Our 40-taper machining centres take the milling spindle as one cartridge, driven in line by a separate motor behind it.
We need a new cartridge that a fitter can exchange in one shift.

1. Volume: 400 a year. Works cost: at most €4,500 each, bought parts included.
2. Tools: BT40 holders, 7:24 taper, 44.45 mm at the gauge line, two drive keys 15.9 mm wide. Pull stud: knob 15 mm, 45° shoulder at 28 mm, end at 35 mm.
3. Headstock: bore 135 mm, 240 ± 1 mm long, eight M10 holes on a 160 mm circle in front. The cartridge goes in from the front. Overall length: at most 650 mm.
4. Motor: 18 N m, up to 12,000 rpm. Its 0.7 kg coupling takes six M6 screws on a 70 mm circle. Its hollow shaft brings air at 6 bar to a G1/8 pipe end.
5. Cutting load: 1,000 N sideways at the nose.
6. Tool pull: at least 6.5 kN, also when power fails, for one million tool changes. A released tool must be pushed 0.4 to 1 mm out of the taper, and the taper kept free of chips.
7. Machine supplies: oil at 45 bar for tool release (return line below 0.5 bar), chilled oil at 3 bar, cutting fluid at 5 bar, air at 1.5 bar, 24 V. Drillings in the bore, behind its front face: cutting fluid at 27 mm, chilled oil in at 65 mm and out at 197 mm.
8. Fluid and chips must stay out of the bearings. Operators aim the cutting fluid by hand.
9. The control must know: no tool, tool clamped, tool released.
10. Run-out in the socket: at most 0.005 mm.
11. Our shop turns, mills, drills deep holes, grinds, hones, wire-erodes, welds and balances. Suppliers cast, forge, mould, bend sheet, cut gears, wind springs, harden and plate.

## Design

**What the brief asks of the shaft**

Three loads matter. Cutting puts 1,000 N on the nose. The motor puts 18 N m on the tail. The tool release is far larger than either: springs that hold a tool with 6.5 kN or more must be pushed back at every change, a million times. At 12,000 rpm the shaft must also stay well below its first bending speed with 0.7 kg of coupling on its end.

**Releasing a tool when the motor is in the way**

A release cylinder usually sits behind the tail, but here the coupling does. So the push has to come in from the side. A ring piston round the shaft pushes a release ring, and a cross pin through two slots in the shaft carries the push to the drawbar.

A cylinder bolted firmly to the housing would be simplest. It would also send up to 17.3 kN through front bearings preloaded to about 200 N. Instead, cylinder and rear cover float together on four shoulder screws. When oil enters, they back off 0.5 mm until the cylinder's boss bears on a collar on the shaft. The push is then closed within the shaft, and the bearings see only the float springs' 0.3 kN.

The cylinder must pass the 135 mm bore, so it is 126 mm outside, with a 100 mm piston on a 68 mm rod. That is 4,220 mm², or 19.0 kN at 45 bar. Fourteen return springs take 1.7 kN at full stroke and the clamping springs 12.5 kN, which leaves 4.8 kN, less friction, to knock the holder loose. A 90 mm piston on the same rod would give 12.3 kN and could not finish the stroke.

**Holding the tool without power**

Disc springs hold the tool: 34 packs of three, 35.5 mm across. They give 8.8 kN clamped; friction should leave about 7.5 kN at the stud. Packs of two, pressed equally far, would give 5.9 kN, too little. Fifty packs would vary less in force, but 16 more at 6.5 mm add 104 mm and pass the 650 mm limit.

Four hardened fingers grip the stud. They are drawn from a 31 mm chamber into a 25 mm bore, which closes them behind the knob. The gripper passes the socket's 25.3 mm throat, so it is changed from the front. The smallest section of the pull path is the gripper core's neck, 9.5 mm with a 4 mm air hole: 8,800 N / 58 mm² = 151 MPa.

The cross pin is solid, 16 mm. With 17.3 kN spread evenly over ring and drawbar it bends at about 510 MPa. A 12 mm pin would see about 1,200 MPa, too much for a million changes.

The drawbar moves 5 mm from clamped to released. In the last 0.7 mm the core pushes the holder out, and a shim sets this amount. Air from the motor's shaft runs through the drawbar and blows the taper clean.

**Bearings and bending speed**

The nose load puts 1,000 × 295 / 223 = 1,320 N on the front pair and 320 N on the rear. So the larger pair, 65 mm bore, stands at the nose and a 60 mm pair at the tail. Both are class P4 for the run-out, back to back with light preload. The front pair is fixed. The rear pair slides in the housing, because a shaft 10 °C warmer grows 0.026 mm between the pairs.

Oil-air lubrication would run cooler, but it needs a dosing unit and pipes. The price decides for grease and steel balls. At 82.5 mm mean diameter × 12,000 rpm = 990,000, that is near the top of what grease bears, so the housing is cooled.

The rear pair stands as far back as the housing allows. Behind it 262 mm of shaft and hub overhang, so the collar and hub there are hollow. I estimate the first bending speed at 15,500 rpm.

The hub is shrunk on without a key. About 20 MPa × 0.12 friction × 5,000 mm² × 25 mm gives 300 N m against 18.

**Keeping fluid out and heat down**

The nose is 83 mm across and runs at 52 m/s, too fast for a rubber lip. Grooves fling liquid off. Air at 1.5 bar leaves through a gap of 0.3 mm round the nose, and a second gap of 0.15 mm stands before the bearings.

The headstock's bore closes a helical groove in the housing into one cooling channel. One path cannot leave a branch without flow, as parallel channels could. An O-ring parts it from the cutting fluid, which runs through five ducts to ball nozzles in the front cover. Each ball swings 35° by hand.

Oil that passes the piston's seal runs into a gutter in the rear cover. On a horizontal machine the gutter's leak-off port points straight down. From a port at the side, oil would stand 8.5 mm deep before it ran out at the tail, and the spinning release ring would dip into it and could throw it over the gutter's rim to the rear bearings.

**Making 400 a year**

Nearly every piece is round, so it is turned from bar and ground on its fits.

- **Shaft:** 20MnCr5, case-hardened on socket, nose, journals and slide. Threads are kept soft.
- **Housing:** C45 from hollow bar. A casting would save about 24 kg of chips, but needs a pattern and risks pores in the 2 mm wall between a seal groove and the ducts.
- **Spacers, drawbar, gripper, pin:** 42CrMo4, hardened and ground. The fingers are turned as one ring and split by wire.
- **Piston and release ring:** 42CrMo4, nitrided.
- **Covers, cylinder, collar, rear ring:** C45.

Bearings, lock nuts, disc springs, sensors, nozzles, seals and screws are catalogue parts.

**Order of assembly**

1. Air ring, front bearings, spacers and nut go on the shaft from the tail. Then come housing and front cover.
2. Rear bearings, nut and the floating rear cover follow.
3. The drawbar goes in from the tail with its springs and is drawn forward until the cross pin enters through the release ring.
4. Return springs, piston and cylinder follow. The collar's face is ground for the 0.5 mm gap; collar and hub are shrunk on and backed by a screwed plug.
5. The gripper is screwed in through the socket and the knock-out measured.
6. Rear ring and sensors go on once the cartridge is in the headstock.

**Check against the brief**

1. Cost: not costed; a costing against the €4,500 must come before release. Grease, bar stock and catalogue parts serve it. All processes suit 400 a year.
2. Tool sizes: met, with a 7:24 socket from 44.45 mm, keys 15.9 mm wide, and a gripper drawn for the stud's 15, 28 and 35 mm.
3. Headstock: met, with a 135 h6 body and eight M10 screws on 160 mm. Behind the 135 mm body nothing fitted at that stage is wider than the 130 mm thread. The rear ring is a nut, so it takes up the ± 1 mm. Length is 588 mm over the drive keys, of 650 allowed. Exchange in one shift: to be tested, with a hoist for the 44 kg.
4. Torque: met, 300 N m estimated at the shrink fit. Speed: to be tested. 12,000 is 0.77 of the estimated bending speed, and a tap test and bearing temperature must confirm it.
5. Cutting load: met for strength, with 3 MPa of bending in the shaft at the front pair, where its steel bears hundreds. Grease life is to be tested.
6. Pull: to be tested, 7.5 kN estimated. Power failure: met, springs alone hold. Knock-out: met, 0.7 mm where 0.4 to 1 is asked; the force left for a stuck holder is to be tested. One million changes and a clean taper: to be tested.
7. Supplies: met for those listed, and the housing's grooves lie under the drillings at 27, 65 and 197 mm. Open is the leak-off's drain, which the list lacks: the buyer must be asked for one without pressure. In the release line, a back pressure of 0.5 bar gives 210 N against 1.0 kN of return springs.
8. Hand aiming: met, 35° each way. Sealing: to be tested.
9. Signals: to be tested, since the first sensor must switch within 0.75 mm either way and the third not late at all: the stroke ends with the release ring's edge at its middle. If it fails to switch there, its hole must move toward the tail. Three sensors read the release ring: none on means no tool, one clamped, three released. Two means a bad grip or a piston not yet back.
10. Run-out: to be tested.

A released holder is not retained and can injure if it falls, so the changer's arm or a hand must hold it. So I make an interlock a condition of use: the machine's control opens the release valve only with the shaft at rest, and only while the arm is at the holder or someone keeps a hold-to-run button pressed. Until that is set, the cartridge stays out of use.

Weak spots still open: with a tool clamped, only 1.3 mm of the finger pads lie in the closing bore. If they wear in the million changes, pads and stroke must grow. Opened, the fingers clear the stud's knob by only about 0.4 mm a side. A tolerance sum must show that this is enough, or the fingers' shanks, which meet the mouth of the 25 mm bore first, must be slimmer and the 31 mm chamber wider. Hoses and cables must leave the cylinder free to float. The leak-off port needs a drain without back pressure, and on a horizontal machine the fitter must put the cartridge in with this port down, since the eight flange screws allow other positions too.

design.py (build123d, millimetres) builds the pieces and their assembly, and ends with product, the parts list, where each made piece names the folder of its shop programs. Its other words: bodies: what moves as one, the first standing still; joins: how the copies of a body hold; joints: a tree, each at 0 in the pose drawn; after: joints that move first; holds_by: the pair that keeps a setting, or hand, or load; flexible: thin and springy; stops: copies that meet at the end of a range; followers: pushed along until they touch; springs: their two ends; order: each copy with the way it comes from, and how far; show: about six seconds of the product at work; stands: false if it is held, hung or bolted down; mounted: what a wall, door or bench holds; part_of: the larger machine; in_place: wound, tied or threaded where it sits; yearly: how many are made in a year; spec: the ratings, loads, sizes and flows of such a product. Part 1 of 2:

FILE: design.py
"""Direct-drive BT40 milling spindle cartridge for 12,000 rpm, with a floating hydraulic tool release.

Each round piece has its axis on z and its front face on z = 0. Names that end in _Z count from the spindle nose.
Outlines run from front to rear as (diameter, z) or (diameter, z, chamfer). Angles go clockwise from the top, facing the nose.
"""
from math import cos, radians, sin

from build123d import *


# Fits and standard sizes
SHRINK, SLIP, RUN, LABYRINTH = 0.03, 0.02, 0.05, 0.6  # on the diameter
EDGE = 0.5
M4, M5, M6, M8, M10, G18 = (4, 0.7), (5, 0.8), (6, 1), (8, 1.25), (10, 1.5), (9.73, 0.907)  # diameter, pitch
M6_CLEAR, M6_HEAD_ROOM = 6.6, (11, 6.5)
PORT_SEAT, PORT_DEPTH = (16, 1), 9  # G1/8 port
CORD, SEAL_W = 3, 4.15  # O-rings and their grooves
EIGHT = range(0, 360, 45)

# BT40 socket (7:24), its drive keys and its pull stud
GAUGE_D, TAPER, HOLDER_L = 44.45, 7 / 24, 65.4
KEY_W, KEY_L, KEY_H, KEY_SUNK, KEY_EDGE = 15.9, 15, 13, 5, 1
KEY_CIRCLE, KEY_ANGLES = 65, (122.5, 302.5)
KEY_HEAD_ROOM = (10.5, 6.2)
STUD_KNOB, STUD_SHOULDER, STUD_L = 15, 28, 35

# Travel: without a tool the drawbar stands OVERTRAVEL behind its clamping place; the cylinder backs off by FLOAT while it pushes
OVERTRAVEL, RELEASE, KNOCK_OUT, PISTON_GAP, FLOAT = 1.5, 5, 0.7, 2, 0.5
STROKE = OVERTRAVEL + RELEASE
PISTON_STROKE = PISTON_GAP + FLOAT + STROKE

# Bearings, greased, each a matched pair back to back: 7013 at the nose, 7012 at the tail
FRONT_BORE, FRONT_OD, REAR_BORE, REAR_OD, BEARING_W = 65, 100, 60, 95, 18
FRONT_Z, REAR_Z, FRONT_SPACER_L, REAR_SPACER_L = 44, 272, 20, 10
FRONT_ABUTMENT, REAR_ABUTMENT, OUTER_SPACER_WALL = 76, 70, 6
NUT_W, NUT_PITCH, RELIEF_W, RELIEF_DEEP = 16, 1.5, 4.15, 1.5
FRONT_JOURNAL, REAR_JOURNAL, FRONT_SEAT, REAR_SEAT = FRONT_BORE + 0.003, REAR_BORE + 0.003, FRONT_OD + 0.003, REAR_OD + 0.008  # for class P4
SWELL = 0.02  # the inner spacers are so much longer than the outer, so that the journals' grip adds no preload
FRONT_STEP, REAR_STEP = BEARING_W + FRONT_SPACER_L, BEARING_W + REAR_SPACER_L
FRONT_NUT_Z, REAR_NUT_Z, REAR_SHOULDER_Z = FRONT_Z + 2 * FRONT_STEP, REAR_Z + 2 * REAR_STEP, REAR_Z - REAR_SPACER_L

# Shaft: with 0.7 kg of coupling on the hub, its first bending critical speed is about 15,500 rpm
NOSE_D, NOSE_L, SHAFT_L = 83, 40, 535
FLINGER_D, FLINGER_W, FLINGERS_Z = 80, 2.5, (10.5, 15, 19.5)
BALANCE_CIRCLE, BALANCE_DEPTH, KEY_THREAD_L = 70, 10, 16
BALANCE_ANGLES = [key + a for key in KEY_ANGLES for a in range(30, 180, 30)]
WAIST_D, SLIDE_D, TAIL_Z, WEB_D, WEB_L, TAIL_D, TAIL_SEAT_Z = 63, 58, 440, 54, 20, 50, 500
TAPER_L, CHAMBER_D, GRIP_BORE, RAMP_Z = 65.6, 31, 25, 88.5  # the socket's throat is 25.3, and the gripper passes it
LEAD_L = 5  # a cone behind the throat closes the fingers as the gripper is drawn out
SPRING_BORE, SEAT_Z = 36, 142
PLUG_THREAD, PLUG_THREAD_L = (39, 1.5), 17
PIN_D, PIN_L, PIN_Z, SLOT_W, SLOT_SPARE = 16, 72, 384, 16.2, 1
SLOT_L = SLOT_W + STROKE + SLOT_SPARE
SLOT_Z = PIN_Z + PIN_D / 2 - SLOT_L / 2
SHAFT_THREADS = [(d, z - 2, z + NUT_W + 2) for d, z in ((FRONT_BORE, FRONT_NUT_Z), (REAR_BORE, REAR_NUT_Z))]
FRONT_THREAD, REAR_THREAD = SHAFT_THREADS
SHAFT = ([(NOSE_D, 0, 1), (NOSE_D, NOSE_L, EDGE), (FRONT_ABUTMENT, NOSE_L), (FRONT_ABUTMENT, FRONT_Z, EDGE),
          (FRONT_JOURNAL, FRONT_Z), (FRONT_JOURNAL, FRONT_THREAD[1] - RELIEF_W), (WAIST_D, FRONT_THREAD[1] - RELIEF_W),
          (WAIST_D, FRONT_THREAD[1]), (FRONT_BORE, FRONT_THREAD[1], 0.9), (FRONT_BORE, FRONT_THREAD[2], 0.9), (WAIST_D, FRONT_THREAD[2]),
          (WAIST_D, REAR_SHOULDER_Z, 0.2), (REAR_JOURNAL, REAR_SHOULDER_Z), (REAR_JOURNAL, REAR_THREAD[1] - RELIEF_W), (SLIDE_D, REAR_THREAD[1] - RELIEF_W),
          (SLIDE_D, REAR_THREAD[1]), (REAR_BORE, REAR_THREAD[1], 0.9), (REAR_BORE, REAR_THREAD[2], 0.8), (SLIDE_D - RUN, REAR_THREAD[2]),
          (SLIDE_D - RUN, TAIL_Z, 0.2), (WEB_D + SHRINK, TAIL_Z), (WEB_D + SHRINK, TAIL_Z + WEB_L), (WEB_D - 1, TAIL_Z + WEB_L + 2), (WEB_D - 1, TAIL_SEAT_Z, EDGE),
          (TAIL_D + SHRINK, TAIL_SEAT_Z), (TAIL_D + SHRINK, SHAFT_L, 1)],
         [(GAUGE_D, 0, EDGE), (GAUGE_D - TAPER * TAPER_L, TAPER_L), (CHAMBER_D, TAPER_L + LEAD_L), (CHAMBER_D, RAMP_Z - (CHAMBER_D - GRIP_BORE) / 2),
          (GRIP_BORE, RAMP_Z), (GRIP_BORE, SEAT_Z), (SPRING_BORE, SEAT_Z), (SPRING_BORE, SHAFT_L - PLUG_THREAD_L - 3),
          (PLUG_THREAD[0], SHAFT_L - PLUG_THREAD_L), (PLUG_THREAD[0], SHAFT_L, EDGE)])

# Housing: 135 h6 in the headstock's bore, eight M10 screws on a circle of 160
HOUSING_Z, HOUSING_L, FLANGE_D, FLANGE_L, BODY_D, BODY_L = 41, 287, 182, 24, 135, 264
BOLT_CIRCLE, BOLT_CLEAR, BOLT_HEAD_ROOM, JACK_ANGLES = 160, 11, (17.5, 11), (75, 255)
JACKET_SEALS, JACKET_SEAL_D = (30.5, 74, 239, 248), 130
GROOVE_R, GROOVE_FLAT, GROOVE_DEEP, END_GROOVE_DEEP = 4, 7, 3, 3.5
HELIX_FROM, HELIX_LEAD, HELIX_TURNS, HELIX_START = 88.5, 19, 7, -20
HELIX_FLOOR = 8.5
GALLERY_AT, GALLERY_FLAT = 51, 22
RING_GROOVES = [(GALLERY_AT, GALLERY_FLAT, GROOVE_DEEP), (HELIX_FROM, GROOVE_FLAT, END_GROOVE_DEEP),
                (HELIX_FROM + HELIX_TURNS * HELIX_LEAD, GROOVE_FLAT, END_GROOVE_DEEP)]
RING_THREAD = (130, 2)
NUT_ROOM_D, NUT_ROOM_L, CORE_D, REAR_SEAT_AT = 92, 104, 80, 225
FRONT_SEAT_L = FRONT_Z + FRONT_STEP + BEARING_W - HOUSING_Z
DUCT_D, DUCT_L, FEED_D, FEED_AT, FEED_DEEP = 6, 45, 5, 42, 9  # cutting fluid
AIR_ANGLE, AIR_D, AIR_PORT_AT, AIR_DUCT_L, AIR_PORT_L = 157.5, 4, 12, 15, 30.5  # seal air
SCREW_THREAD_L, FLOAT_THREAD_L = 14, 12
HOUSING = ([(FLANGE_D, 0, 0.8), (FLANGE_D, FLANGE_L, 0.8), (BODY_D, FLANGE_L), (BODY_D, BODY_L, 1), (RING_THREAD[0], BODY_L), (RING_THREAD[0], HOUSING_L, 1.5)],
           [(FRONT_SEAT, 0, 1), (FRONT_SEAT, FRONT_SEAT_L), (NUT_ROOM_D, FRONT_SEAT_L, 0.3), (NUT_ROOM_D, NUT_ROOM_L), (CORE_D, NUT_ROOM_L),
            (CORE_D, REAR_SEAT_AT), (REAR_SEAT, REAR_SEAT_AT), (REAR_SEAT, HOUSING_L, 1)])

# Front cover, nozzles and air ring
COVER_Z, COVER_D, COVER_CIRCLE = 20, 138, 120
COVER_L = HOUSING_Z - COVER_Z
NOZZLE_D, NOZZLE_ANGLES = 15, (22.5, 112.5, 247.5, 337.5)
NOZZLE_L, NOZZLE_ROOM, BARB, BARBS_AT, POST_THREAD_L = 9, 10, 0.08, (-6, -3), 8
BALL_D, BALL_SUNK, SPOUT_D, SPOUT_L, JET_D, BALL_SWING = 10, 2, 5, 10, 3, 35
POST_ANGLE, POST_AF, POST_H, POST_AIM = 67.5, 16, 10, 25
FLUID_ANGLES = (*NOZZLE_ANGLES, POST_ANGLE)
DUCT_SEAL, DUCT_SEAL_ROOM = (7, 1.5), (10, 1.2)
DRAIN_D, DRAIN_ANGLE, DRAIN_AT = 3, 279, 17
VENT_D, VENT_ANGLES, INNER_GAP = 5, (99, 144, 189), 0.3  # the seal air leaves here, ahead of a narrower gap and the bearings
AIR_AT, COVER_DUCT_L, AIR_JET_D, AIR_JET_ANGLES, AIR_PLUG_L = 6, 17, 2, range(0, 360, 90), 6
NIP = 0.02  # the cover clamps the outer rings by this; its rear face is ground to fit the bearings' widths
AIR_RING_D, AIR_RING_L = FRONT_OD, FRONT_Z - COVER_Z + NIP
COLLAR_D, COLLAR_AT, COLLAR_W = 106, 12, 3
COVER = ([(COVER_D, 0, 0.8), (COVER_D, COVER_L, EDGE)],
         [(AIR_RING_D, 0, EDGE), (AIR_RING_D, COLLAR_AT, EDGE), (COLLAR_D, COLLAR_AT), (COLLAR_D, COVER_L, 0.3)])
AIR_RING = ([(AIR_RING_D - RUN, 0, EDGE), (AIR_RING_D - RUN, COLLAR_AT), (COLLAR_D - 0.4, COLLAR_AT, EDGE), (COLLAR_D - 0.4, COLLAR_AT + COLLAR_W, EDGE),
             (AIR_RING_D - RUN, COLLAR_AT + COLLAR_W), (AIR_RING_D - RUN, AIR_RING_L, EDGE)],
            [(NOSE_D + LABYRINTH, 0, EDGE), (NOSE_D + LABYRINTH, NOSE_L - COVER_Z + 0.6), (FRONT_ABUTMENT + INNER_GAP, NOSE_L - COVER_Z + 0.6),
             (FRONT_ABUTMENT + INNER_GAP, AIR_RING_L - 1), (NUT_ROOM_D, AIR_RING_L - 1), (NUT_ROOM_D, AIR_RING_L)])
AIR_GROOVE_D, CURTAIN_D, CATCH_D = 96, 87, 89

# Gripper, counted from where the pull stud's shoulder meets its knob; it screws in and out through the socket
GRIP_Z = HOLDER_L + STUD_SHOULDER + OVERTRAVEL
FINGER_D, HOOK_D, FINGER_BORE, SLIT_W, FINGER_ANGLES, FINGER_SWING = 20, 11, 15.4, 3.2, range(0, 360, 90), 5.1
FINGER_FROM, PAD_END, PIVOT_AT, FINGER_TO, PIVOT_X, ROOT_R = -7, -3.6, 29, 39, 4.6, 0.6
HEEL_D, HEEL_AT = 24.5, 27  # the shank thickens toward the heel, which rides in the shaft's bore and keeps the rear hook behind the core's head
GARTER_D, GARTER_COIL, GARTER_WIRE, GARTER_AT, GARTER_W = 20, 2, 0.4, 35.5, 3.15  # a steel garter spring tips the fingers open
GUIDE_D, GUIDE_L, GUIDE_DEEP, GUIDE_AT, GUIDE_ANGLES = 3, 8, 4, 24.5, range(45, 360, 90)  # pins in the slits keep the fingers spaced
PAD_D = GRIP_BORE - 2 * RUN
FINGER = ([(PAD_D, FINGER_FROM, 0.8), (PAD_D, PAD_END), (FINGER_D, PAD_END + (PAD_D - FINGER_D) / 2), (HEEL_D, HEEL_AT), (HEEL_D, FINGER_TO, 0.3)],
          [(HOOK_D, FINGER_FROM, 2.5), (HOOK_D, (HOOK_D - STUD_KNOB) / 2), (FINGER_BORE, (FINGER_BORE - STUD_KNOB) / 2), (FINGER_BORE, PIVOT_AT),
           (HOOK_D, PIVOT_AT), (HOOK_D, FINGER_TO, 2.5)])
EJECTOR_AT = STUD_L - STUD_SHOULDER + RELEASE - KNOCK_OUT
CORE_Z, CORE_HEAD_L, CORE_BODY_AT = GRIP_Z + EJECTOR_AT, PIVOT_AT - EJECTOR_AT, FINGER_TO + 1 - EJECTOR_AT
CORE_HEAD_D, NECK_D, CORE_BODY_D, CORE_BODY_L = FINGER_BORE - 2 * RUN, 9.5, GRIP_BORE - 2 * RUN, 6
BAR_THREAD, BAR_THREAD_L, CORE_STUD_L, CORE_RELIEF, BLAST_D = (12, 1.25), 17, 16, (10.2, 2.5), 4
CORE_SHOULDER_AT = CORE_BODY_AT + CORE_BODY_L
CORE_L = CORE_SHOULDER_AT + CORE_STUD_L
SOCKET_AF, SOCKET_DEEP, SOCKET_PILOT, BLAST_SLOT_W, BLAST_SLOT_DEEP = 6, 7, (6.1, 8.5), 3, 2
SHIM_D, SHIM_T = 18, 1  # shims of 0 to 2 on the core's stud set the knock-out
GRIPPER_CORE = ([(CORE_HEAD_D, 0, 1), (CORE_HEAD_D, CORE_HEAD_L, ROOT_R), (NECK_D, CORE_HEAD_L), (NECK_D, CORE_BODY_AT), (CORE_BODY_D, CORE_BODY_AT, EDGE),
                 (CORE_BODY_D, CORE_SHOULDER_AT, EDGE), (BAR_THREAD[0], CORE_SHOULDER_AT), (BAR_THREAD[0], CORE_L, 1)], [(0, 0), (0, CORE_L)])

# Drawbar and disc springs (DIN 2093 A 35.5: 34 packs of three work between 0.40 and 0.59 of their travel, with 8.8 kN clamped and
# 12.5 kN released; friction leaves about 7.5 kN at the stud)
SEAT_L, DISC_OD, DISC_ID, DISC_T, NESTED, PACKS, STACK_L = 6, 35.5, 18.3, 2, 3, 34, 221.7
STACK_Z = SEAT_Z + SEAT_L
BAR_Z, BAR_L, BAR_D = CORE_Z + CORE_SHOULDER_AT + SHIM_T, 270, 18
BAR_HEAD_AT = STACK_Z + STACK_L - BAR_Z
BAR_SEAL_D, BAR_SEAL_AT, BYPASS_D = 31, 263, 20
SPRING_SEAT = ([(SPRING_BORE - 2 * RUN, 0, 0.8), (SPRING_BORE - 2 * RUN, SEAT_L, 0.2)], [(BAR_D + 0.2, 0, EDGE), (BAR_D + 0.2, SEAT_L, EDGE)])
DRAWBAR = ([(BAR_D, 0, EDGE), (BAR_D, BAR_HEAD_AT), (SPRING_BORE - RUN, BAR_HEAD_AT, 0.2), (SPRING_BORE - RUN, BAR_L, 1)], [(0, 0), (0, BAR_L)])
NOTCH_CIRCLE, NOTCH_W, NOTCH_DEEP = 66, 4, 1
CROSS_PIN = ([(PIN_D - SLIP, 0, EDGE), (PIN_D - SLIP, PIN_L, EDGE)], [(0, 0), (0, PIN_L)])
RELEASE_D, RELEASE_L, RELEASE_Z, APRON_BORE, APRON_L = 74, 40, 359, 66, 9  # its apron flings oil into the gutter, and is the sensors' target
RELEASE_RING = ([(RELEASE_D, 0, EDGE), (RELEASE_D, RELEASE_L, EDGE)],
                [(APRON_BORE, 0, EDGE), (APRON_BORE, APRON_L), (SLIDE_D, APRON_L, EDGE), (SLIDE_D, RELEASE_L, EDGE)])

# Release cylinder: 45 bar give 19 kN, of which 4.8 kN are left to knock the holder out. Cylinder and rear cover float on the housing:
# the cylinder's boss backs onto the balance collar, so that the push is closed in the shaft and passes no bearing
OIL_BAR = 45
CYLINDER_D, CYLINDER_Z, CYLINDER_L, CYLINDER_CIRCLE, CYLINDER_ANGLES, CYLINDER_THREAD_L = 126, 367, 59, 113, range(27, 360, 45), 24
PISTON_D, ROD_D, PISTON_BORE, SKIRT_BORE, CYLINDER_DEEP = 100, 68, 60, 77, 49
THRUST_D, THRUST_END = 82, TAIL_Z - FLOAT - CYLINDER_Z
ROD_SEAL_AT, ROD_SEAL_D, OIL_ANGLE, OIL_AT, OIL_D, OIL_PORT_L = 55, 73, 139.5, 47, 4, 16
SPIGOT_L, REAR_COVER_L, NUT_BORE, LIP_AT, GUTTER_AT, RIM_AT, RIM_D = 8, 54.5, 83, 25.5, 27.5, 40, 63
REAR_COVER_Z = HOUSING_Z + HOUSING_L - SPIGOT_L
SEAM_AT = CYLINDER_Z - REAR_COVER_Z
LEAK_ANGLE, LEAK_AT, LEAK_D, LEAK_L = 180, GUTTER_AT + 2, 5, 26  # drains the gutter at its lowest point and vents the piston's dry side
FLOAT_ANGLES, FLOAT_SCREW_D, FLOAT_SCREW_L, FLOAT_CLEAR, FLOAT_POCKET_D = range(15, 360, 90), 6, 20, 6.3, 10.5
FLOAT_SPRING_D, FLOAT_SPRING_COILS, FLOAT_SPRING_L, FLOAT_SPRING_FREE_L = 9.5, 4.5, 14, 18.5  # together 0.3 kN, which keep the boss off the collar
FLOAT_FLOOR_AT = SPIGOT_L + FLOAT_SCREW_L - FLOAT_SPRING_L
# Three sensors switch as the release ring's front edge passes: none without a tool, one clamped, two badly gripped, all released
SENSOR_THREAD, SENSOR_GAP, SENSOR_ANGLES, SENSOR_TRAVELS = (8, 1), 0.75, (324, 0, 54), (OVERTRAVEL / 2, 2 * OVERTRAVEL, STROKE)
SENSOR_L = (CYLINDER_D - SKIRT_BORE) / 2 + 1
PISTON_Z = REAR_COVER_Z + REAR_COVER_L + PISTON_STROKE
THRUST_AT = RELEASE_Z + RELEASE_L + PISTON_GAP - PISTON_Z
BOSS_END = CYLINDER_Z + CYLINDER_DEEP - PISTON_Z
PISTON_HEAD_L, BOSS_D, PISTON_L, PISTON_SEAL_AT, PISTON_SEAL_D = 30, 78, 54, 23, 95
SPRING_CIRCLE, POCKET_D, POCKET_DEEP, COVER_POCKET_DEEP = 88, 8.5, 18, 25
SPRING_ANGLES = [angle for angle in range(0, 360, 18) if angle % 180 not in [sensor % 180 for sensor in SENSOR_ANGLES]]
SPRING_D, SPRING_WIRE, SPRING_COILS, SPRING_FREE_L = 8, 1.4, 24, 64.5  # together they hold the piston back with 1 kN
SPRING_L = POCKET_DEEP + COVER_POCKET_DEEP + PISTON_STROKE
CYLINDER = ([(CYLINDER_D, 0, 0.2), (CYLINDER_D, CYLINDER_L, 1.5), (THRUST_D, CYLINDER_L), (THRUST_D, THRUST_END, EDGE)],
            [(PISTON_D + 2, 0), (PISTON_D, 3), (PISTON_D, CYLINDER_DEEP), (ROD_D, CYLINDER_DEEP, EDGE), (ROD_D, THRUST_END, EDGE)])
REAR_COVER = ([(REAR_OD - 2 * RUN, 0, EDGE), (REAR_OD - 2 * RUN, SPIGOT_L), (CYLINDER_D, SPIGOT_L, EDGE), (CYLINDER_D, SEAM_AT, 0.2),
               (PISTON_D - RUN, SEAM_AT), (PISTON_D - RUN, REAR_COVER_L, EDGE)],
              [(NUT_BORE, 0, EDGE), (NUT_BORE, LIP_AT), (SLIDE_D + LABYRINTH, LIP_AT, 2), (SLIDE_D + LABYRINTH, RIM_AT, 0.3),
               (SKIRT_BORE, RIM_AT), (SKIRT_BORE, REAR_COVER_L, 0.3)])
PISTON = ([(PISTON_D - RUN, 0, EDGE), (PISTON_D - RUN, PISTON_HEAD_L, EDGE), (BOSS_D, PISTON_HEAD_L), (BOSS_D, BOSS_END, EDGE), (ROD_D - RUN, BOSS_END),
           (ROD_D - RUN, PISTON_L - 3), (ROD_D - 2, PISTON_L)],
          [(SKIRT_BORE, 0, 0.3), (SKIRT_BORE, THRUST_AT), (PISTON_BORE, THRUST_AT, EDGE), (PISTON_BORE, PISTON_L, EDGE)])

# Rear ring: a nut that bears on the back of a headstock 239 to 243 long
RING_D, RING_L, RING_MOUTH_D, RING_MOUTH_L, RING_LOCK_AT = 173, 23, 139, 2, 13
RING_Z = HOUSING_Z + BODY_L - RING_MOUTH_L
RING_PIN_D, RING_PIN_CIRCLE, RING_PIN_ANGLES = 6, 155, range(35, 360, 120)
RING_LOCK_ANGLES, RING_SLOT_ANGLE, RING_SLOT_W, RING_SLOT_DEEP = range(65, 360, 120), 23, 8, 2
REAR_RING = ([(RING_D, 0, 3), (RING_D, RING_L, 1)],
             [(RING_MOUTH_D, 0, EDGE), (RING_MOUTH_D, RING_MOUTH_L), (RING_THREAD[0], RING_MOUTH_L, EDGE), (RING_THREAD[0], RING_L, EDGE)])

# Tail: balancing collar and coupling hub, both hollow to keep the overhang light and both shrunk on, and the plug that backs them
BALANCE_D, HUB_D, HUB_Z, HUB_L, HUB_GROOVE = 82, 84, 502, 78, (81, 4.15, 60)
BALANCE_L, HOLLOW_D, COLLAR_THREAD_L = HUB_Z - TAIL_Z, 76, 7
RECESS_D, RECESS_AT, HOLLOW_FROM, HOLLOW_TO, COUPLING_CIRCLE, COUPLING_ANGLES = 58, 34, 35, 66, 70, range(30, 360, 60)
PLUG_L, PLUG_HEAD_D, PLUG_HEAD_L, PLUG_PIN_D, PLUG_PIN_CIRCLE, PLUG_PIN_DEEP = 23, 57, 7, 5, 30, 6
PLUG_SHANK_L = PLUG_L - PLUG_HEAD_L
BALANCE_COLLAR = ([(BALANCE_D, 0, EDGE), (BALANCE_D, BALANCE_L, EDGE)], [(WEB_D, 0, 0.3), (WEB_D, WEB_L, 1), (HOLLOW_D, WEB_L), (HOLLOW_D, BALANCE_L, 0.3)])
TAIL_HUB = ([(HUB_D, 0, 1), (HUB_D, HUB_L, 1)], [(TAIL_D, 0, EDGE), (TAIL_D, RECESS_AT, 0.3), (RECESS_D, RECESS_AT), (RECESS_D, HUB_L, EDGE)])
TAIL_PLUG = ([(PLUG_THREAD[0], 0, 1), (PLUG_THREAD[0], PLUG_SHANK_L), (PLUG_HEAD_D, PLUG_SHANK_L, EDGE), (PLUG_HEAD_D, PLUG_L, EDGE)], [(0, 0), (0, PLUG_L)])
PLUG_RELIEF, PLUG_PORT_L = (36.6, 3.15), 10

FRONT, REAR, RIM = Rot(180, 0, 0), Rot(0, 0, 0), Rot(0, 90, 0)
UP = (Align.CENTER, Align.CENTER, Align.MIN)


def around(circle, angles, z, facing):
    """Places on a circle whose z axes point to the front, to the rear or out of the rim."""
    return [Rot(0, 0, angle) * Pos(circle / 2, 0, z) * facing for angle in angles]


def sensor_places(circle):
    """Places of the three sensors in the rear cover."""
    return [around(circle, [angle], RELEASE_Z - travel - REAR_COVER_Z, RIM)[0] for angle, travel in zip(SENSOR_ANGLES, SENSOR_TRAVELS)]


def section(outside, inside, roots=()):
    """Half the section of a turned piece; roots are the corners that have a radius."""
    corners = outside + inside[::-1]
    with BuildSketch(Plane.XZ) as half:
        Polygon(*[(d / 2, z) for d, z, *_ in corners], align=None)
        for d, z, size in [corner for corner in corners if len(corner) == 3]:
            chamfer(half.vertices().sort_by_distance((d / 2, z))[0], size)
        for d, z in roots:
            fillet(half.vertices().sort_by_distance((d / 2, z))[0], ROOT_R)
    return half.sketch


def sleeve(od, bore, length, edge=0.3):
    return [(od, 0, edge), (od, length, edge)], [(bore, 0, edge), (bore, length, edge)]


def groove(face_d, floor_d, width, middle):
    with Locations((0, 0, middle)):
        ring = Cylinder(max(face_d, floor_d) / 2, width, mode=Mode.PRIVATE) - Cylinder(min(face_d, floor_d) / 2, width, mode=Mode.PRIVATE)
    add(ring, mode=Mode.SUBTRACT)


def round_groove(middle, flat, deep):
    """Section of a jacket groove, with round corners."""
    with BuildSketch(Plane.XZ) as cut:
        with Locations((BODY_D / 2 - deep + GROOVE_R, middle)):
            SlotCenterToCenter(flat, 2 * GROOVE_R, rotation=90)
    return cut.sketch


def core(thread):
    return round(thread[0] - thread[1], 1)


def tapped_hole(thread, depth, run_out=3):
    d, pitch = thread
    CounterSinkHole(d / 2, d / 2 + EDGE, depth, 90)
    Hole(core(thread) / 2, depth + run_out * pitch)


def counterbored_hole(d, head_room, depth):
    Hole(d / 2, depth)
    Hole(head_room[0] / 2, head_room[1])


def port(bore, depth):
    """G1/8 port with its flat seat."""
    counterbored_hole(bore, PORT_SEAT, depth)
    Hole(G18[0] / 2, PORT_SEAT[1] + PORT_DEPTH)
    Hole(core(G18) / 2, PORT_SEAT[1] + PORT_DEPTH + 1.5)


def turned(outside, inside):
    with BuildPart() as piece:
        revolve(section(outside, inside), Axis.Z)
    return piece.part


def coil(od, length):
    with BuildPart() as spring:
        Cylinder(od / 2, length, align=UP)
        Hole(od / 2 - SPRING_WIRE)
    return spring.part


def make_shaft():
    with BuildPart() as shaft:
        revolve(section(*SHAFT), Axis.Z)
        for z in FLINGERS_Z:
            groove(NOSE_D, FLINGER_D, FLINGER_W, z + FLINGER_W / 2)
        Box(2 * NOSE_D, KEY_W + SLIP, 2 * KEY_SUNK, rotation=(0, 0, KEY_ANGLES[0]), mode=Mode.SUBTRACT)
        with Locations(around(KEY_CIRCLE, KEY_ANGLES, KEY_SUNK, FRONT)):
            tapped_hole(M6, KEY_THREAD_L)
        with Locations(around(BALANCE_CIRCLE, BALANCE_ANGLES, 0, FRONT)):
            tapped_hole(M6, BALANCE_DEPTH)
        with BuildSketch(Plane.YZ):  # slots for the cross pin
            with Locations((0, SLOT_Z)):
                SlotOverall(SLOT_L, SLOT_W, rotation=90)
        extrude(amount=SLIDE_D, both=True, mode=Mode.SUBTRACT)
    return shaft.part


def make_housing():
    with BuildSketch(Plane.XZ) as channel:
        with Locations((BODY_D / 2, 0)):
            Trapezoid(HELIX_FLOOR + 4 * GROOVE_DEEP, 2 * GROOVE_DEEP, 45, rotation=90)
    one_turn = sweep(channel.sketch, Helix(HELIX_LEAD, HELIX_LEAD, BODY_D / 2), is_frenet=True)
    with BuildPart() as housing:
        revolve(section(*HOUSING), Axis.Z)
        for sizes in RING_GROOVES:
            revolve(round_groove(*sizes), Axis.Z, mode=Mode.SUBTRACT)
        for turn in range(HELIX_TURNS):  # the cooling oil's way from one end groove to the other
            add(Pos(0, 0, HELIX_FROM + turn * HELIX_LEAD) * Rot(0, 0, HELIX_START) * one_turn, mode=Mode.SUBTRACT)
        for middle in JACKET_SEALS:
            groove(BODY_D, JACKET_SEAL_D, SEAL_W, middle)
        groove(RING_THREAD[0], RING_THREAD[0] - 2 * RELIEF_DEEP, RELIEF_W, BODY_L + RELIEF_W / 2)
        with Locations(around(BOLT_CIRCLE, EIGHT, 0, FRONT)):
            counterbored_hole(BOLT_CLEAR, BOLT_HEAD_ROOM, FLANGE_L)
        with Locations(around(BOLT_CIRCLE, JACK_ANGLES, 0, FRONT)):
            tapped_hole(M10, FLANGE_L, 0)
        with Locations(around(COVER_CIRCLE, EIGHT, 0, FRONT)):
            tapped_hole(M6, SCREW_THREAD_L)
        with Locations(around(CYLINDER_CIRCLE, FLOAT_ANGLES, HOUSING_L, REAR)):
            Hole(M5[0] / 2, FLOAT_THREAD_L)
            Hole(core(M5) / 2, FLOAT_THREAD_L + 3 * M5[1])
        with Locations(around(COVER_CIRCLE, FLUID_ANGLES, 0, FRONT)):  # from the gallery to the nozzles
            Hole(DUCT_D / 2, DUCT_L)
        with Locations(around(BODY_D, FLUID_ANGLES, FEED_AT, RIM)):
            Hole(FEED_D / 2, FEED_DEEP)
        with Locations(around(COVER_CIRCLE, [AIR_ANGLE], 0, FRONT)):  # from the air port to the cover
            Hole(AIR_D / 2, AIR_DUCT_L)
        with Locations(around(FLANGE_D, [AIR_ANGLE], AIR_PORT_AT, RIM)):
            port(AIR_D, AIR_PORT_L)
    return housing.part


def make_front_cover():
    with BuildPart() as cover:
        revolve(section(*COVER), Axis.Z)
        with Locations(around(COVER_CIRCLE, EIGHT, 0, FRONT)):
            counterbored_hole(M6_CLEAR, M6_HEAD_ROOM, COVER_L)
        with Locations(around(COVER_CIRCLE, NOZZLE_ANGLES, 0, FRONT)):
            counterbored_hole(DUCT_D, (NOZZLE_D, NOZZLE_ROOM), COVER_L)
        with Locations(around(COVER_CIRCLE, [POST_ANGLE], 0, FRONT)):
            tapped_hole(G18, POST_THREAD_L + 2)
            Hole(DUCT_D / 2, COVER_L)
        with Locations(around(COVER_CIRCLE, [*FLUID_ANGLES, AIR_ANGLE], COVER_L, REAR)):  # seats of the duct seals
            Hole(DUCT_SEAL_ROOM[0] / 2, DUCT_SEAL_ROOM[1])
        with Locations(around(COVER_CIRCLE, [AIR_ANGLE], COVER_L, REAR)):  # air duct and its plugged cross hole
            Hole(AIR_D / 2, COVER_DUCT_L)
        with Locations(around(COVER_D, [AIR_ANGLE], AIR_AT, RIM)):
            tapped_hole(M4, AIR_PLUG_L)
            Hole(core(M4) / 2, COVER_L)
        with Locations(around(COVER_D, [DRAIN_ANGLE], DRAIN_AT, RIM)):
            Hole(DRAIN_D / 2, COVER_L)
        with Locations(around(COVER_D, VENT_ANGLES, DRAIN_AT, RIM)):
            Hole(VENT_D / 2, COVER_L)
    return cover.part


def make_air_ring():
    with BuildPart() as ring:
        revolve(section(*AIR_RING), Axis.Z)
        groove(AIR_RING_D, AIR_GROOVE_D, SEAL_W, AIR_AT)  # air chamber, curtain and catch groove
        groove(NOSE_D, CURTAIN_D, SEAL_W, AIR_AT)
        groove(NOSE_D, CATCH_D, SEAL_W, DRAIN_AT)
        with Locations(around(AIR_RING_D, AIR_JET_ANGLES, AIR_AT, RIM)):
            Hole(AIR_JET_D / 2, (AIR_RING_D - NOSE_D) / 2)
        with Locations(around(AIR_RING_D, EIGHT, DRAIN_AT, RIM)):
            Hole(DRAIN_D / 2, (AIR_RING_D - NOSE_D) / 2)
    return ring.part


def make_drive_key():
    with BuildPart() as key:
        Box(KEY_L, KEY_W, KEY_H, align=UP)
        chamfer(key.edges().filter_by(Axis.Z), KEY_EDGE)
        chamfer(key.edges().group_by(Axis.Z)[-1], EDGE)
        with Locations((0, 0, KEY_H)):
            counterbored_hole(M6_CLEAR, KEY_HEAD_ROOM, KEY_H)
    return key.part


FRONT_INNER_SPACER = sleeve(FRONT_ABUTMENT, FRONT_BORE + RUN, FRONT_SPACER_L + SWELL, EDGE)
FRONT_OUTER_SPACER = sleeve(FRONT_OD - RUN, FRONT_OD - 2 * OUTER_SPACER_WALL, FRONT_SPACER_L, EDGE)
REAR_INNER_SPACER = sleeve(REAR_ABUTMENT, REAR_BORE + RUN, REAR_SPACER_L + SWELL)
REAR_OUTER_SPACER = sleeve(REAR_OD - RUN, REAR_OD - 2 * OUTER_SPACER_WALL, REAR_SPACER_L, EDGE)


def make_front_inner_spacer():
    return turned(*FRONT_INNER_SPACER)


def make_front_outer_spacer():
    return turned(*FRONT_OUTER_SPACER)


def make_rear_inner_spacer():
    return turned(*REAR_INNER_SPACER)


def make_rear_outer_spacer():
    return turned(*REAR_OUTER_SPACER)


def make_spring_seat():
    return turned(*SPRING_SEAT)


def make_gripper_finger():
    with BuildPart() as finger:
        revolve(section(*FINGER, roots=[(FINGER_BORE, PIVOT_AT)]), Axis.Z)
        groove(HEEL_D, GARTER_D, GARTER_W, GARTER_AT)
        for side in (1, -1):  # one quarter of the slit ring
            split(bisect_by=Plane((0, 0, 0), z_dir=(1, side, 0)).offset(SLIT_W / 2))
    return finger.part


def make_gripper_core():
    with BuildPart() as plunger:
        revolve(section(*GRIPPER_CORE, roots=[(NECK_D, CORE_HEAD_L)]), Axis.Z)
        groove(BAR_THREAD[0], *CORE_RELIEF, CORE_SHOULDER_AT + CORE_RELIEF[1] / 2)
        with Locations(FRONT):
            counterbored_hole(BLAST_D, SOCKET_PILOT, CORE_L)
        with BuildSketch():  # for a hex key that reaches in through the socket
            RegularPolygon(SOCKET_AF / 2, 6, major_radius=False)
        extrude(amount=SOCKET_DEEP, mode=Mode.SUBTRACT)
        Box(GRIP_BORE, BLAST_SLOT_W, 2 * BLAST_SLOT_DEEP, rotation=(0, 0, GUIDE_ANGLES[0]), mode=Mode.SUBTRACT)  # lets the air past the stud's end
        with Locations(around(CORE_HEAD_D, GUIDE_ANGLES, GUIDE_AT - EJECTOR_AT, RIM)):
            Hole(GUIDE_D / 2, GUIDE_DEEP)
    return plunger.part


def make_drawbar():
    with BuildPart() as bar:
        revolve(section(*DRAWBAR), Axis.Z)
        groove(SPRING_BORE, BAR_SEAL_D, SEAL_W, BAR_SEAL_AT)
        Hole(BLAST_D / 2)  # air that blows the socket clean
        with Locations(FRONT):
            tapped_hole(BAR_THREAD, BAR_THREAD_L)
        with Locations(around(0, [0], PIN_Z - BAR_Z, RIM)):
            Hole(PIN_D / 2)
            Cylinder(BYPASS_D / 2, BLAST_D, mode=Mode.SUBTRACT)  # leads the air round the pin
    return bar.part


def make_cross_pin():
    with BuildPart() as pin:
        revolve(section(*CROSS_PIN), Axis.Z)
        with Locations([(PIN_D / 2, 0, (PIN_L + side * NOTCH_CIRCLE) / 2) for side in (1, -1)]):  # flats for the set screws
            Box(2 * NOTCH_DEEP, PIN_D, NOTCH_W, mode=Mode.SUBTRACT)
    return pin.part


def make_release_ring():
    with BuildPart() as ring:
        revolve(section(*RELEASE_RING), Axis.Z)
        with Locations(around(0, [0], PIN_Z - RELEASE_Z, RIM)):
            Hole(PIN_D / 2)
        with Locations(around(NOTCH_CIRCLE, (0, 180), RELEASE_L, REAR)):
            tapped_hole(M4, RELEASE_Z + RELEASE_L - PIN_Z, 0)
    return ring.part


def make_rear_cover():
    with BuildPart() as cover:
        revolve(section(*REAR_COVER), Axis.Z)
        groove(SKIRT_BORE, RIM_D, RIM_AT - GUTTER_AT, (RIM_AT + GUTTER_AT) / 2)  # the gutter keeps leaked oil from the bearings; its floor lies clear of the sensors' faces
        with Locations(around(CYLINDER_D, [LEAK_ANGLE], LEAK_AT, RIM)):
            port(LEAK_D, LEAK_L)
        with Locations(around(CYLINDER_CIRCLE, CYLINDER_ANGLES, SEAM_AT, REAR)):
            tapped_hole(M6, CYLINDER_THREAD_L)
        with Locations(around(CYLINDER_CIRCLE, FLOAT_ANGLES, SEAM_AT, REAR)):
            counterbored_hole(FLOAT_CLEAR, (FLOAT_POCKET_D, SEAM_AT - FLOAT_FLOOR_AT), SEAM_AT)
        with Locations(around(SPRING_CIRCLE, SPRING_ANGLES, REAR_COVER_L, REAR)):
            Hole(POCKET_D / 2, COVER_POCKET_DEEP)
        with Locations(sensor_places(CYLINDER_D)):
            counterbored_hole(SENSOR_THREAD[0], PORT_SEAT, SENSOR_L)
    return cover.part


def make_piston():
    with BuildPart() as piston:
        revolve(section(*PISTON), Axis.Z)
        groove(PISTON_D, PISTON_SEAL_D, SEAL_W, PISTON_SEAL_AT)
        with Locations(around(SPRING_CIRCLE, SPRING_ANGLES, 0, FRONT)):
            Hole(POCKET_D / 2, POCKET_DEEP)
    return piston.part


def make_cylinder():
    with BuildPart() as cylinder:
        revolve(section(*CYLINDER), Axis.Z)
        groove(ROD_D, ROD_SEAL_D, SEAL_W, ROD_SEAL_AT)
        with Locations(around(CYLINDER_CIRCLE, CYLINDER_ANGLES, 0, FRONT)):
            Hole(M6_CLEAR / 2)
        with Locations(around(CYLINDER_D, [OIL_ANGLE], OIL_AT, RIM)):
            port(OIL_D, OIL_PORT_L)
    return cylinder.part


def make_return_spring():
    return coil(SPRING_D, SPRING_L)


def make_float_spring():
    return coil(FLOAT_SPRING_D, FLOAT_SPRING_L)


def make_rear_ring():
    with BuildPart() as ring:
        revolve(section(*REAR_RING), Axis.Z)
        with Locations(around(RING_PIN_CIRCLE, RING_PIN_ANGLES, 0, FRONT)):  # for a pin spanner
            Hole(RING_PIN_D / 2)
        with Locations(around(RING_D, RING_LOCK_ANGLES, RING_LOCK_AT, RIM)):
            tapped_hole(M8, RING_L + 2, 0)
        with Locations(around(RING_PIN_CIRCLE, [RING_SLOT_ANGLE], 0, FRONT)):  # lets leaked oil out
            Box(2 * RING_L, RING_SLOT_W, 2 * RING_SLOT_DEEP, mode=Mode.SUBTRACT)
    return ring.part


def make_balance_collar():
    with BuildPart() as collar:
        revolve(section(*BALANCE_COLLAR), Axis.Z)
        with Locations(around(BALANCE_D, EIGHT, WEB_L / 2, RIM)):  # for balancing screws
            tapped_hole(M6, COLLAR_THREAD_L)
    return collar.part


def make_tail_hub():
    with BuildPart() as hub:
        revolve(section(*TAIL_HUB), Axis.Z)
        groove(HUB_D, *HUB_GROOVE)
        groove(RECESS_D, HOLLOW_D, HOLLOW_TO - HOLLOW_FROM, (HOLLOW_FROM + HOLLOW_TO) / 2)
        with Locations(around(COUPLING_CIRCLE, COUPLING_ANGLES, HUB_L, REAR)):  # for the motor's disc coupling
            tapped_hole(M6, HUB_L - HOLLOW_TO, 0)
    return hub.part


def make_tail_plug():
    with BuildPart() as plug:
        revolve(section(*TAIL_PLUG), Axis.Z)
        groove(PLUG_THREAD[0], *PLUG_RELIEF, PLUG_SHANK_L - PLUG_RELIEF[1] / 2)
        with Locations((0, 0, PLUG_L)):  # G1/8 port for the air from the motor's hollow shaft
            tapped_hole(G18, PLUG_PORT_L)
            Hole(DUCT_D / 2)
        with Locations(around(PLUG_PIN_CIRCLE, (0, 180), PLUG_L, REAR)):
            Hole(PLUG_PIN_D / 2, PLUG_PIN_DEEP)
    return plug.part


# Bought parts
def make_outer_ring(bore, od):
    mean, ball = (bore + od) / 4, 0.29 * (od - bore)
    with BuildPart() as ring:  # a high shoulder at the back, relieved at the front
        revolve(section([(od, 0, 1.1), (od, BEARING_W, 1.1)], [(2 * mean + 0.4 * ball, 0), (2 * mean + 0.4 * ball, BEARING_W / 2),
                                                                (2 * mean + 0.94 * ball, BEARING_W / 2), (2 * mean + 0.94 * ball, BEARING_W)]), Axis.Z)
        with Locations((0, 0, BEARING_W / 2)):
            Torus(mean, 0.52 * ball, mode=Mode.SUBTRACT)
    return ring.part


def make_inner_ring(bore, od, balls):
    mean, ball = (bore + od) / 4, 0.29 * (od - bore)
    with BuildPart() as ring:
        revolve(section([(2 * mean - 0.6 * ball, 0), (2 * mean - 0.6 * ball, BEARING_W)], [(bore, 0, 1.1), (bore, BEARING_W, 1.1)]), Axis.Z)
        with BuildSketch(Plane.XZ):  # the cage
            with Locations((mean, BEARING_W / 2)):
                Rectangle(0.24 * ball, 0.86 * BEARING_W)
        revolve(axis=Axis.Z)
        with Locations((0, 0, BEARING_W / 2)):
            with PolarLocations(mean, balls):
                Sphere(ball / 2)
    return ring.part


def make_lock_nut(d):
    od = d + 20
    with BuildPart() as nut:
        revolve(section([(od, 0, 3.5), (od, NUT_W)], [(d, 0), (d, NUT_W)]), Axis.Z)
        with PolarLocations(od / 2, 3, 60):
            Box(6, 7, 2 * NUT_W, mode=Mode.SUBTRACT)
        with Locations(around(od, (0, 120, 240), 0.58 * NUT_W, RIM)):  # locking screws, a little sunk
            counterbored_hole(3, (6, 1), 2)
    return nut.part


def make_spring_stack():
    pitch, pack, land = STACK_L / PACKS, NESTED * DISC_T, 1
    with BuildPart() as stack:
        with BuildSketch(Plane.XZ):
            Polygon((DISC_OD / 2, 0), (DISC_OD / 2 - land, 0), (DISC_ID / 2, pitch - pack), (DISC_ID / 2, pitch),
                    (DISC_ID / 2 + land, pitch), (DISC_OD / 2, pack), align=None)
        revolve(axis=Axis.Z)
        pair = mirror(about=Plane.XY.offset(pitch)) + stack.part
        with Locations([(0, 0, k * pitch) for k in range(2, PACKS, 2)]):
            add(pair)
    return stack.part


def make_cap_screw(length):
    with BuildPart() as screw:  # ISO 4762, M6
        revolve(section([(6, -length, 0.6), (6, 0), (10, 0), (10, 6, 0.5)], [(0, -length), (0, 6)]), Axis.Z)
        with BuildSketch(Plane.XY.offset(6)):
            RegularPolygon(2.5, 6, major_radius=False)
        extrude(amount=-3.3, mode=Mode.SUBTRACT)
    return screw.part


def make_set_screw(d, length):
    with BuildPart() as screw:  # ISO 4026
        revolve(section([(d, -length, min(0.6, 0.12 * d)), (d, 0)], [(0, -length), (0, 0)]), Axis.Z)
        with BuildSketch():
            RegularPolygon(d / 4, 6, major_radius=False)
        extrude(amount=-0.39 * length, mode=Mode.SUBTRACT)
    return screw.part


def make_o_ring(bore, cord=CORD):
    with BuildPart() as ring:
        Torus((bore + cord) / 2, cord / 2)
    return ring.part


def make_garter_ring():
    with BuildPart() as ring:
        with BuildSketch(Plane.XZ):
            with Locations(((GARTER_D + GARTER_COIL) / 2, 0)):
                Circle(GARTER_COIL / 2)
                Circle(GARTER_COIL / 2 - GARTER_WIRE, mode=Mode.SUBTRACT)
        revolve(axis=Axis.Z, revolution_arc=358)
    return ring.part


def make_guide_pin():
    with BuildPart() as pin:  # ISO 8752
        revolve(section([(GUIDE_D, 0, 0.3), (GUIDE_D, GUIDE_L, 0.3)], [(0.6 * GUIDE_D, 0), (0.6 * GUIDE_D, GUIDE_L)]), Axis.Z)
        with Locations((GUIDE_D / 2, 0, 0)):
            Box(GUIDE_D, 0.36, GUIDE_L, align=UP, mode=Mode.SUBTRACT)
    return pin.part


def make_shim():
    with BuildPart() as shim:
        Cylinder(SHIM_D / 2, SHIM_T, align=UP)
        Hole(BAR_THREAD[0] / 2 + RUN)
    return shim.part


def make_shoulder_screw():
    d, length = FLOAT_SCREW_D, FLOAT_SCREW_L
    with BuildPart() as screw:  # ISO 7379
        revolve(section([(M5[0], -9.5, 0.5), (M5[0], 0), (d, 0), (d, length), (10, length), (10, length + 4.5, 0.4)], [(0, -9.5), (0, length + 4.5)]), Axis.Z)
        with BuildSketch(Plane.XY.offset(length + 4.5)):
            RegularPolygon(1.5, 6, major_radius=False)
        extrude(amount=-2.4, mode=Mode.SUBTRACT)
    return screw.part


def make_sensor():
    d = SENSOR_THREAD[0]
    with BuildPart() as sensor:  # its face lies on z = 0; the machine's cable plugs onto the other end
        revolve(section([(d, -50), (d, -40), (6.6, -40), (6.6, -35), (d, -35), (d, 0)], [(5.6, -50), (5.6, -44), (0, -44), (0, 0)]), Axis.Z)
    return sensor.part


def make_sensor_nut():
    with BuildPart() as nut:  # ISO 4035
        with BuildSketch():
            RegularPolygon(6.5, 6, major_radius=False)
            Circle(SENSOR_THREAD[0] / 2, mode=Mode.SUBTRACT)
        extrude(amount=4)
    return nut.part


def make_nozzle_seat():
    body, crest = NOZZLE_D - SLIP, NOZZLE_D + BARB
    barbs = [corner for z in BARBS_AT for corner in ((body, z - 1), (crest, z), (crest, z + 1), (body, z + 1))]
    with BuildPart() as seat:
        revolve(section([(body, -NOZZLE_L, EDGE), *barbs, (body, 0, 0.3)], [(DUCT_D, -NOZZLE_L), (DUCT_D, 0)]), Axis.Z)
        with Locations((0, 0, -BALL_SUNK)):
            Sphere(BALL_D / 2, mode=Mode.SUBTRACT)
    return seat.part


def make_nozzle_post():
    with BuildPart() as post:
        with BuildSketch():
            RegularPolygon(POST_AF / 2, 6, major_radius=False, rotation=15)
        extrude(amount=POST_H)
        revolve(section([(POST_AF + 4, 0), (POST_AF + 4, POST_H, 3)], [(0, 0), (0, POST_H)]), Axis.Z, mode=Mode.INTERSECT)
        with Locations((0, 0, -POST_THREAD_L)):
            Cylinder(G18[0] / 2, POST_THREAD_L, align=UP)
        Hole(DUCT_D / 2)
        with Locations((0, 0, POST_H - BALL_SUNK)):
            Sphere(BALL_D / 2, mode=Mode.SUBTRACT)
    return post.part


def make_nozzle_ball():
    with BuildPart() as ball:
        Sphere(BALL_D / 2)
        revolve(section([(SPOUT_D, 0), (SPOUT_D, SPOUT_L, EDGE)], [(0, 0), (0, SPOUT_L)]), Axis.Z)
        Hole(JET_D / 2)
    return ball.part


SPINDLE = Plane((0, 0, FLANGE_D / 2), x_dir=(0, 0, 1), z_dir=(0, 1, 0)).location
BACK, FORWARD = (0, 1, 0), (0, -1, 0)


def at(z):
    return SPINDLE * Pos(0, 0, z)


def ring_of(circle, angles, z, facing):
    return [SPINDLE * place for place in around(circle, angles, z, facing)]


def point(z, circle=0, angle=0):
    return list(ring_of(circle, [angle], z, REAR)[0].position)


def outward(angle):
    return [sin(radians(angle)), 0, cos(radians(angle))]


def back_to_back(z, step):
    return [at(z + BEARING_W) * FRONT, at(z + step)]


if __name__ == "__main__":
    front_outer, front_inner = make_outer_ring(FRONT_BORE, FRONT_OD), make_inner_ring(FRONT_BORE, FRONT_OD, 21)
    rear_outer, rear_inner = make_outer_ring(REAR_BORE, REAR_OD), make_inner_ring(REAR_BORE, REAR_OD, 19)
    front_spacer, rear_spacer, key, finger = make_front_inner_spacer(), make_rear_inner_spacer(), make_drive_key(), make_gripper_finger()
    seat, ball, spring, float_spring = make_nozzle_seat(), make_nozzle_ball(), make_return_spring(), make_float_spring()
    guide_pin, float_screw, sensor, sensor_nut = make_guide_pin(), make_shoulder_screw(), make_sensor(), make_sensor_nut()
    key_screw, cover_screw, cylinder_screw = make_cap_screw(20), make_cap_screw(25), make_cap_screw(80)
    pin_screw, ring_screw, jacket_seal, duct_seal = make_set_screw(4, 6), make_set_screw(8, 12), make_o_ring(JACKET_SEAL_D), make_o_ring(*DUCT_SEAL)

    assembly = Compound(children=[
        at(HOUSING_Z) * make_housing(),  # Housing-1
        at(0) * make_shaft(),  # Shaft-1
        *[place * key for place in ring_of(KEY_CIRCLE, KEY_ANGLES, KEY_SUNK, FRONT)],  # Drive key
        *[place * key_screw for place in ring_of(KEY_CIRCLE, KEY_ANGLES, KEY_SUNK - KEY_H + KEY_HEAD_ROOM[1], FRONT)],  # Key screw
        at(COVER_Z) * make_air_ring(),  # Air ring-1
        at(COVER_Z) * make_front_cover(),  # Front cover-1
        *[place * cover_screw for place in ring_of(COVER_CIRCLE, EIGHT, COVER_Z + M6_HEAD_ROOM[1], FRONT)],  # Cover screw
        *[place * duct_seal for place in ring_of(COVER_CIRCLE, [*FLUID_ANGLES, AIR_ANGLE], HOUSING_Z - DUCT_SEAL_ROOM[1] / 2, REAR)],  # Duct seal
        ring_of(COVER_D - 1, [AIR_ANGLE], COVER_Z + AIR_AT, RIM)[0] * make_set_screw(4, 4),  # Air plug-1
        *[place * seat for place in ring_of(COVER_CIRCLE, NOZZLE_ANGLES, COVER_Z, FRONT)],  # Nozzle seat
        *[place * ball for place in ring_of(COVER_CIRCLE, NOZZLE_ANGLES, COVER_Z + BALL_SUNK, FRONT)],  # Nozzle ball
        ring_of(COVER_CIRCLE, [POST_ANGLE], COVER_Z, FRONT)[0] * make_nozzle_post(),  # Nozzle post-1
        ring_of(COVER_CIRCLE, [POST_ANGLE], COVER_Z - POST_H + BALL_SUNK, FRONT)[0] * Rot(0, -POST_AIM, 0) * ball,  # Post ball-1
        *[place * front_outer for place in back_to_back(FRONT_Z, FRONT_STEP)],  # Front bearing outer ring
        *[place * front_inner for place in back_to_back(FRONT_Z, FRONT_STEP)],  # Front bearing inner ring
        *[at(FRONT_Z + BEARING_W + k * FRONT_STEP) * front_spacer for k in range(2)],  # Front inner spacer
        at(FRONT_Z + BEARING_W) * make_front_outer_spacer(),  # Front outer spacer-1
        at(FRONT_NUT_Z) * make_lock_nut(FRONT_BORE),  # Front lock nut-1
        *[place * rear_outer for place in back_to_back(REAR_Z, REAR_STEP)],  # Rear bearing outer ring
        *[place * rear_inner for place in back_to_back(REAR_Z, REAR_STEP)],  # Rear bearing inner ring
        *[at(REAR_SHOULDER_Z + k * REAR_STEP) * rear_spacer for k in range(3)],  # Rear inner spacer
        at(REAR_Z + BEARING_W) * make_rear_outer_spacer(),  # Rear outer spacer-1
        at(REAR_NUT_Z) * make_lock_nut(REAR_BORE),  # Rear lock nut-1
        at(BAR_Z) * make_drawbar(),  # Drawbar-1
        at(BAR_Z + BAR_SEAL_AT) * make_o_ring(BAR_SEAL_D),  # Drawbar seal-1
        at(STACK_Z) * make_spring_stack(),  # Disc spring stack-1
        at(SEAT_Z) * make_spring_seat(),  # Spring seat-1
        at(CORE_Z + CORE_SHOULDER_AT) * make_shim(),  # Shim-1
        at(CORE_Z) * make_gripper_core(),  # Gripper core-1
        *[place * guide_pin for place in ring_of(CORE_HEAD_D - 2 * GUIDE_DEEP, GUIDE_ANGLES, GRIP_Z + GUIDE_AT, RIM)],  # Guide pin
        *[place * finger for place in ring_of(0, FINGER_ANGLES, GRIP_Z, REAR)],  # Gripper finger
        at(GRIP_Z + GARTER_AT) * Rot(0, 0, GUIDE_ANGLES[0]) * make_garter_ring(),  # Garter ring-1
        at(RELEASE_Z) * make_release_ring(),  # Release ring-1
        at(PIN_Z) * Rot(0, -90, 0) * Pos(0, 0, -PIN_L / 2) * make_cross_pin(),  # Cross pin-1
        *[place * pin_screw for place in ring_of(NOTCH_CIRCLE, (0, 180), PIN_Z + PIN_D / 2 - NOTCH_DEEP + 6, REAR)],  # Pin screw
        at(REAR_COVER_Z) * make_rear_cover(),  # Rear cover-1
        *[place * float_spring for place in ring_of(CYLINDER_CIRCLE, FLOAT_ANGLES, REAR_COVER_Z + FLOAT_FLOOR_AT, REAR)],  # Float spring
        *[place * float_screw for place in ring_of(CYLINDER_CIRCLE, FLOAT_ANGLES, HOUSING_Z + HOUSING_L, REAR)],  # Float screw
        *[at(REAR_COVER_Z) * place * FRONT * sensor for place in sensor_places(RELEASE_D + 2 * SENSOR_GAP)],  # Drawbar sensor
        *[at(REAR_COVER_Z) * place * sensor_nut for place in sensor_places(CYLINDER_D - 2 * PORT_SEAT[1])],  # Sensor nut
        *[place * spring for place in ring_of(SPRING_CIRCLE, SPRING_ANGLES, PISTON_Z + POCKET_DEEP - SPRING_L, REAR)],  # Return spring
        at(PISTON_Z) * make_piston(),  # Piston-1
        at(PISTON_Z + PISTON_SEAL_AT) * make_o_ring(PISTON_SEAL_D),  # Piston seal-1
        at(CYLINDER_Z) * make_cylinder(),  # Cylinder-1
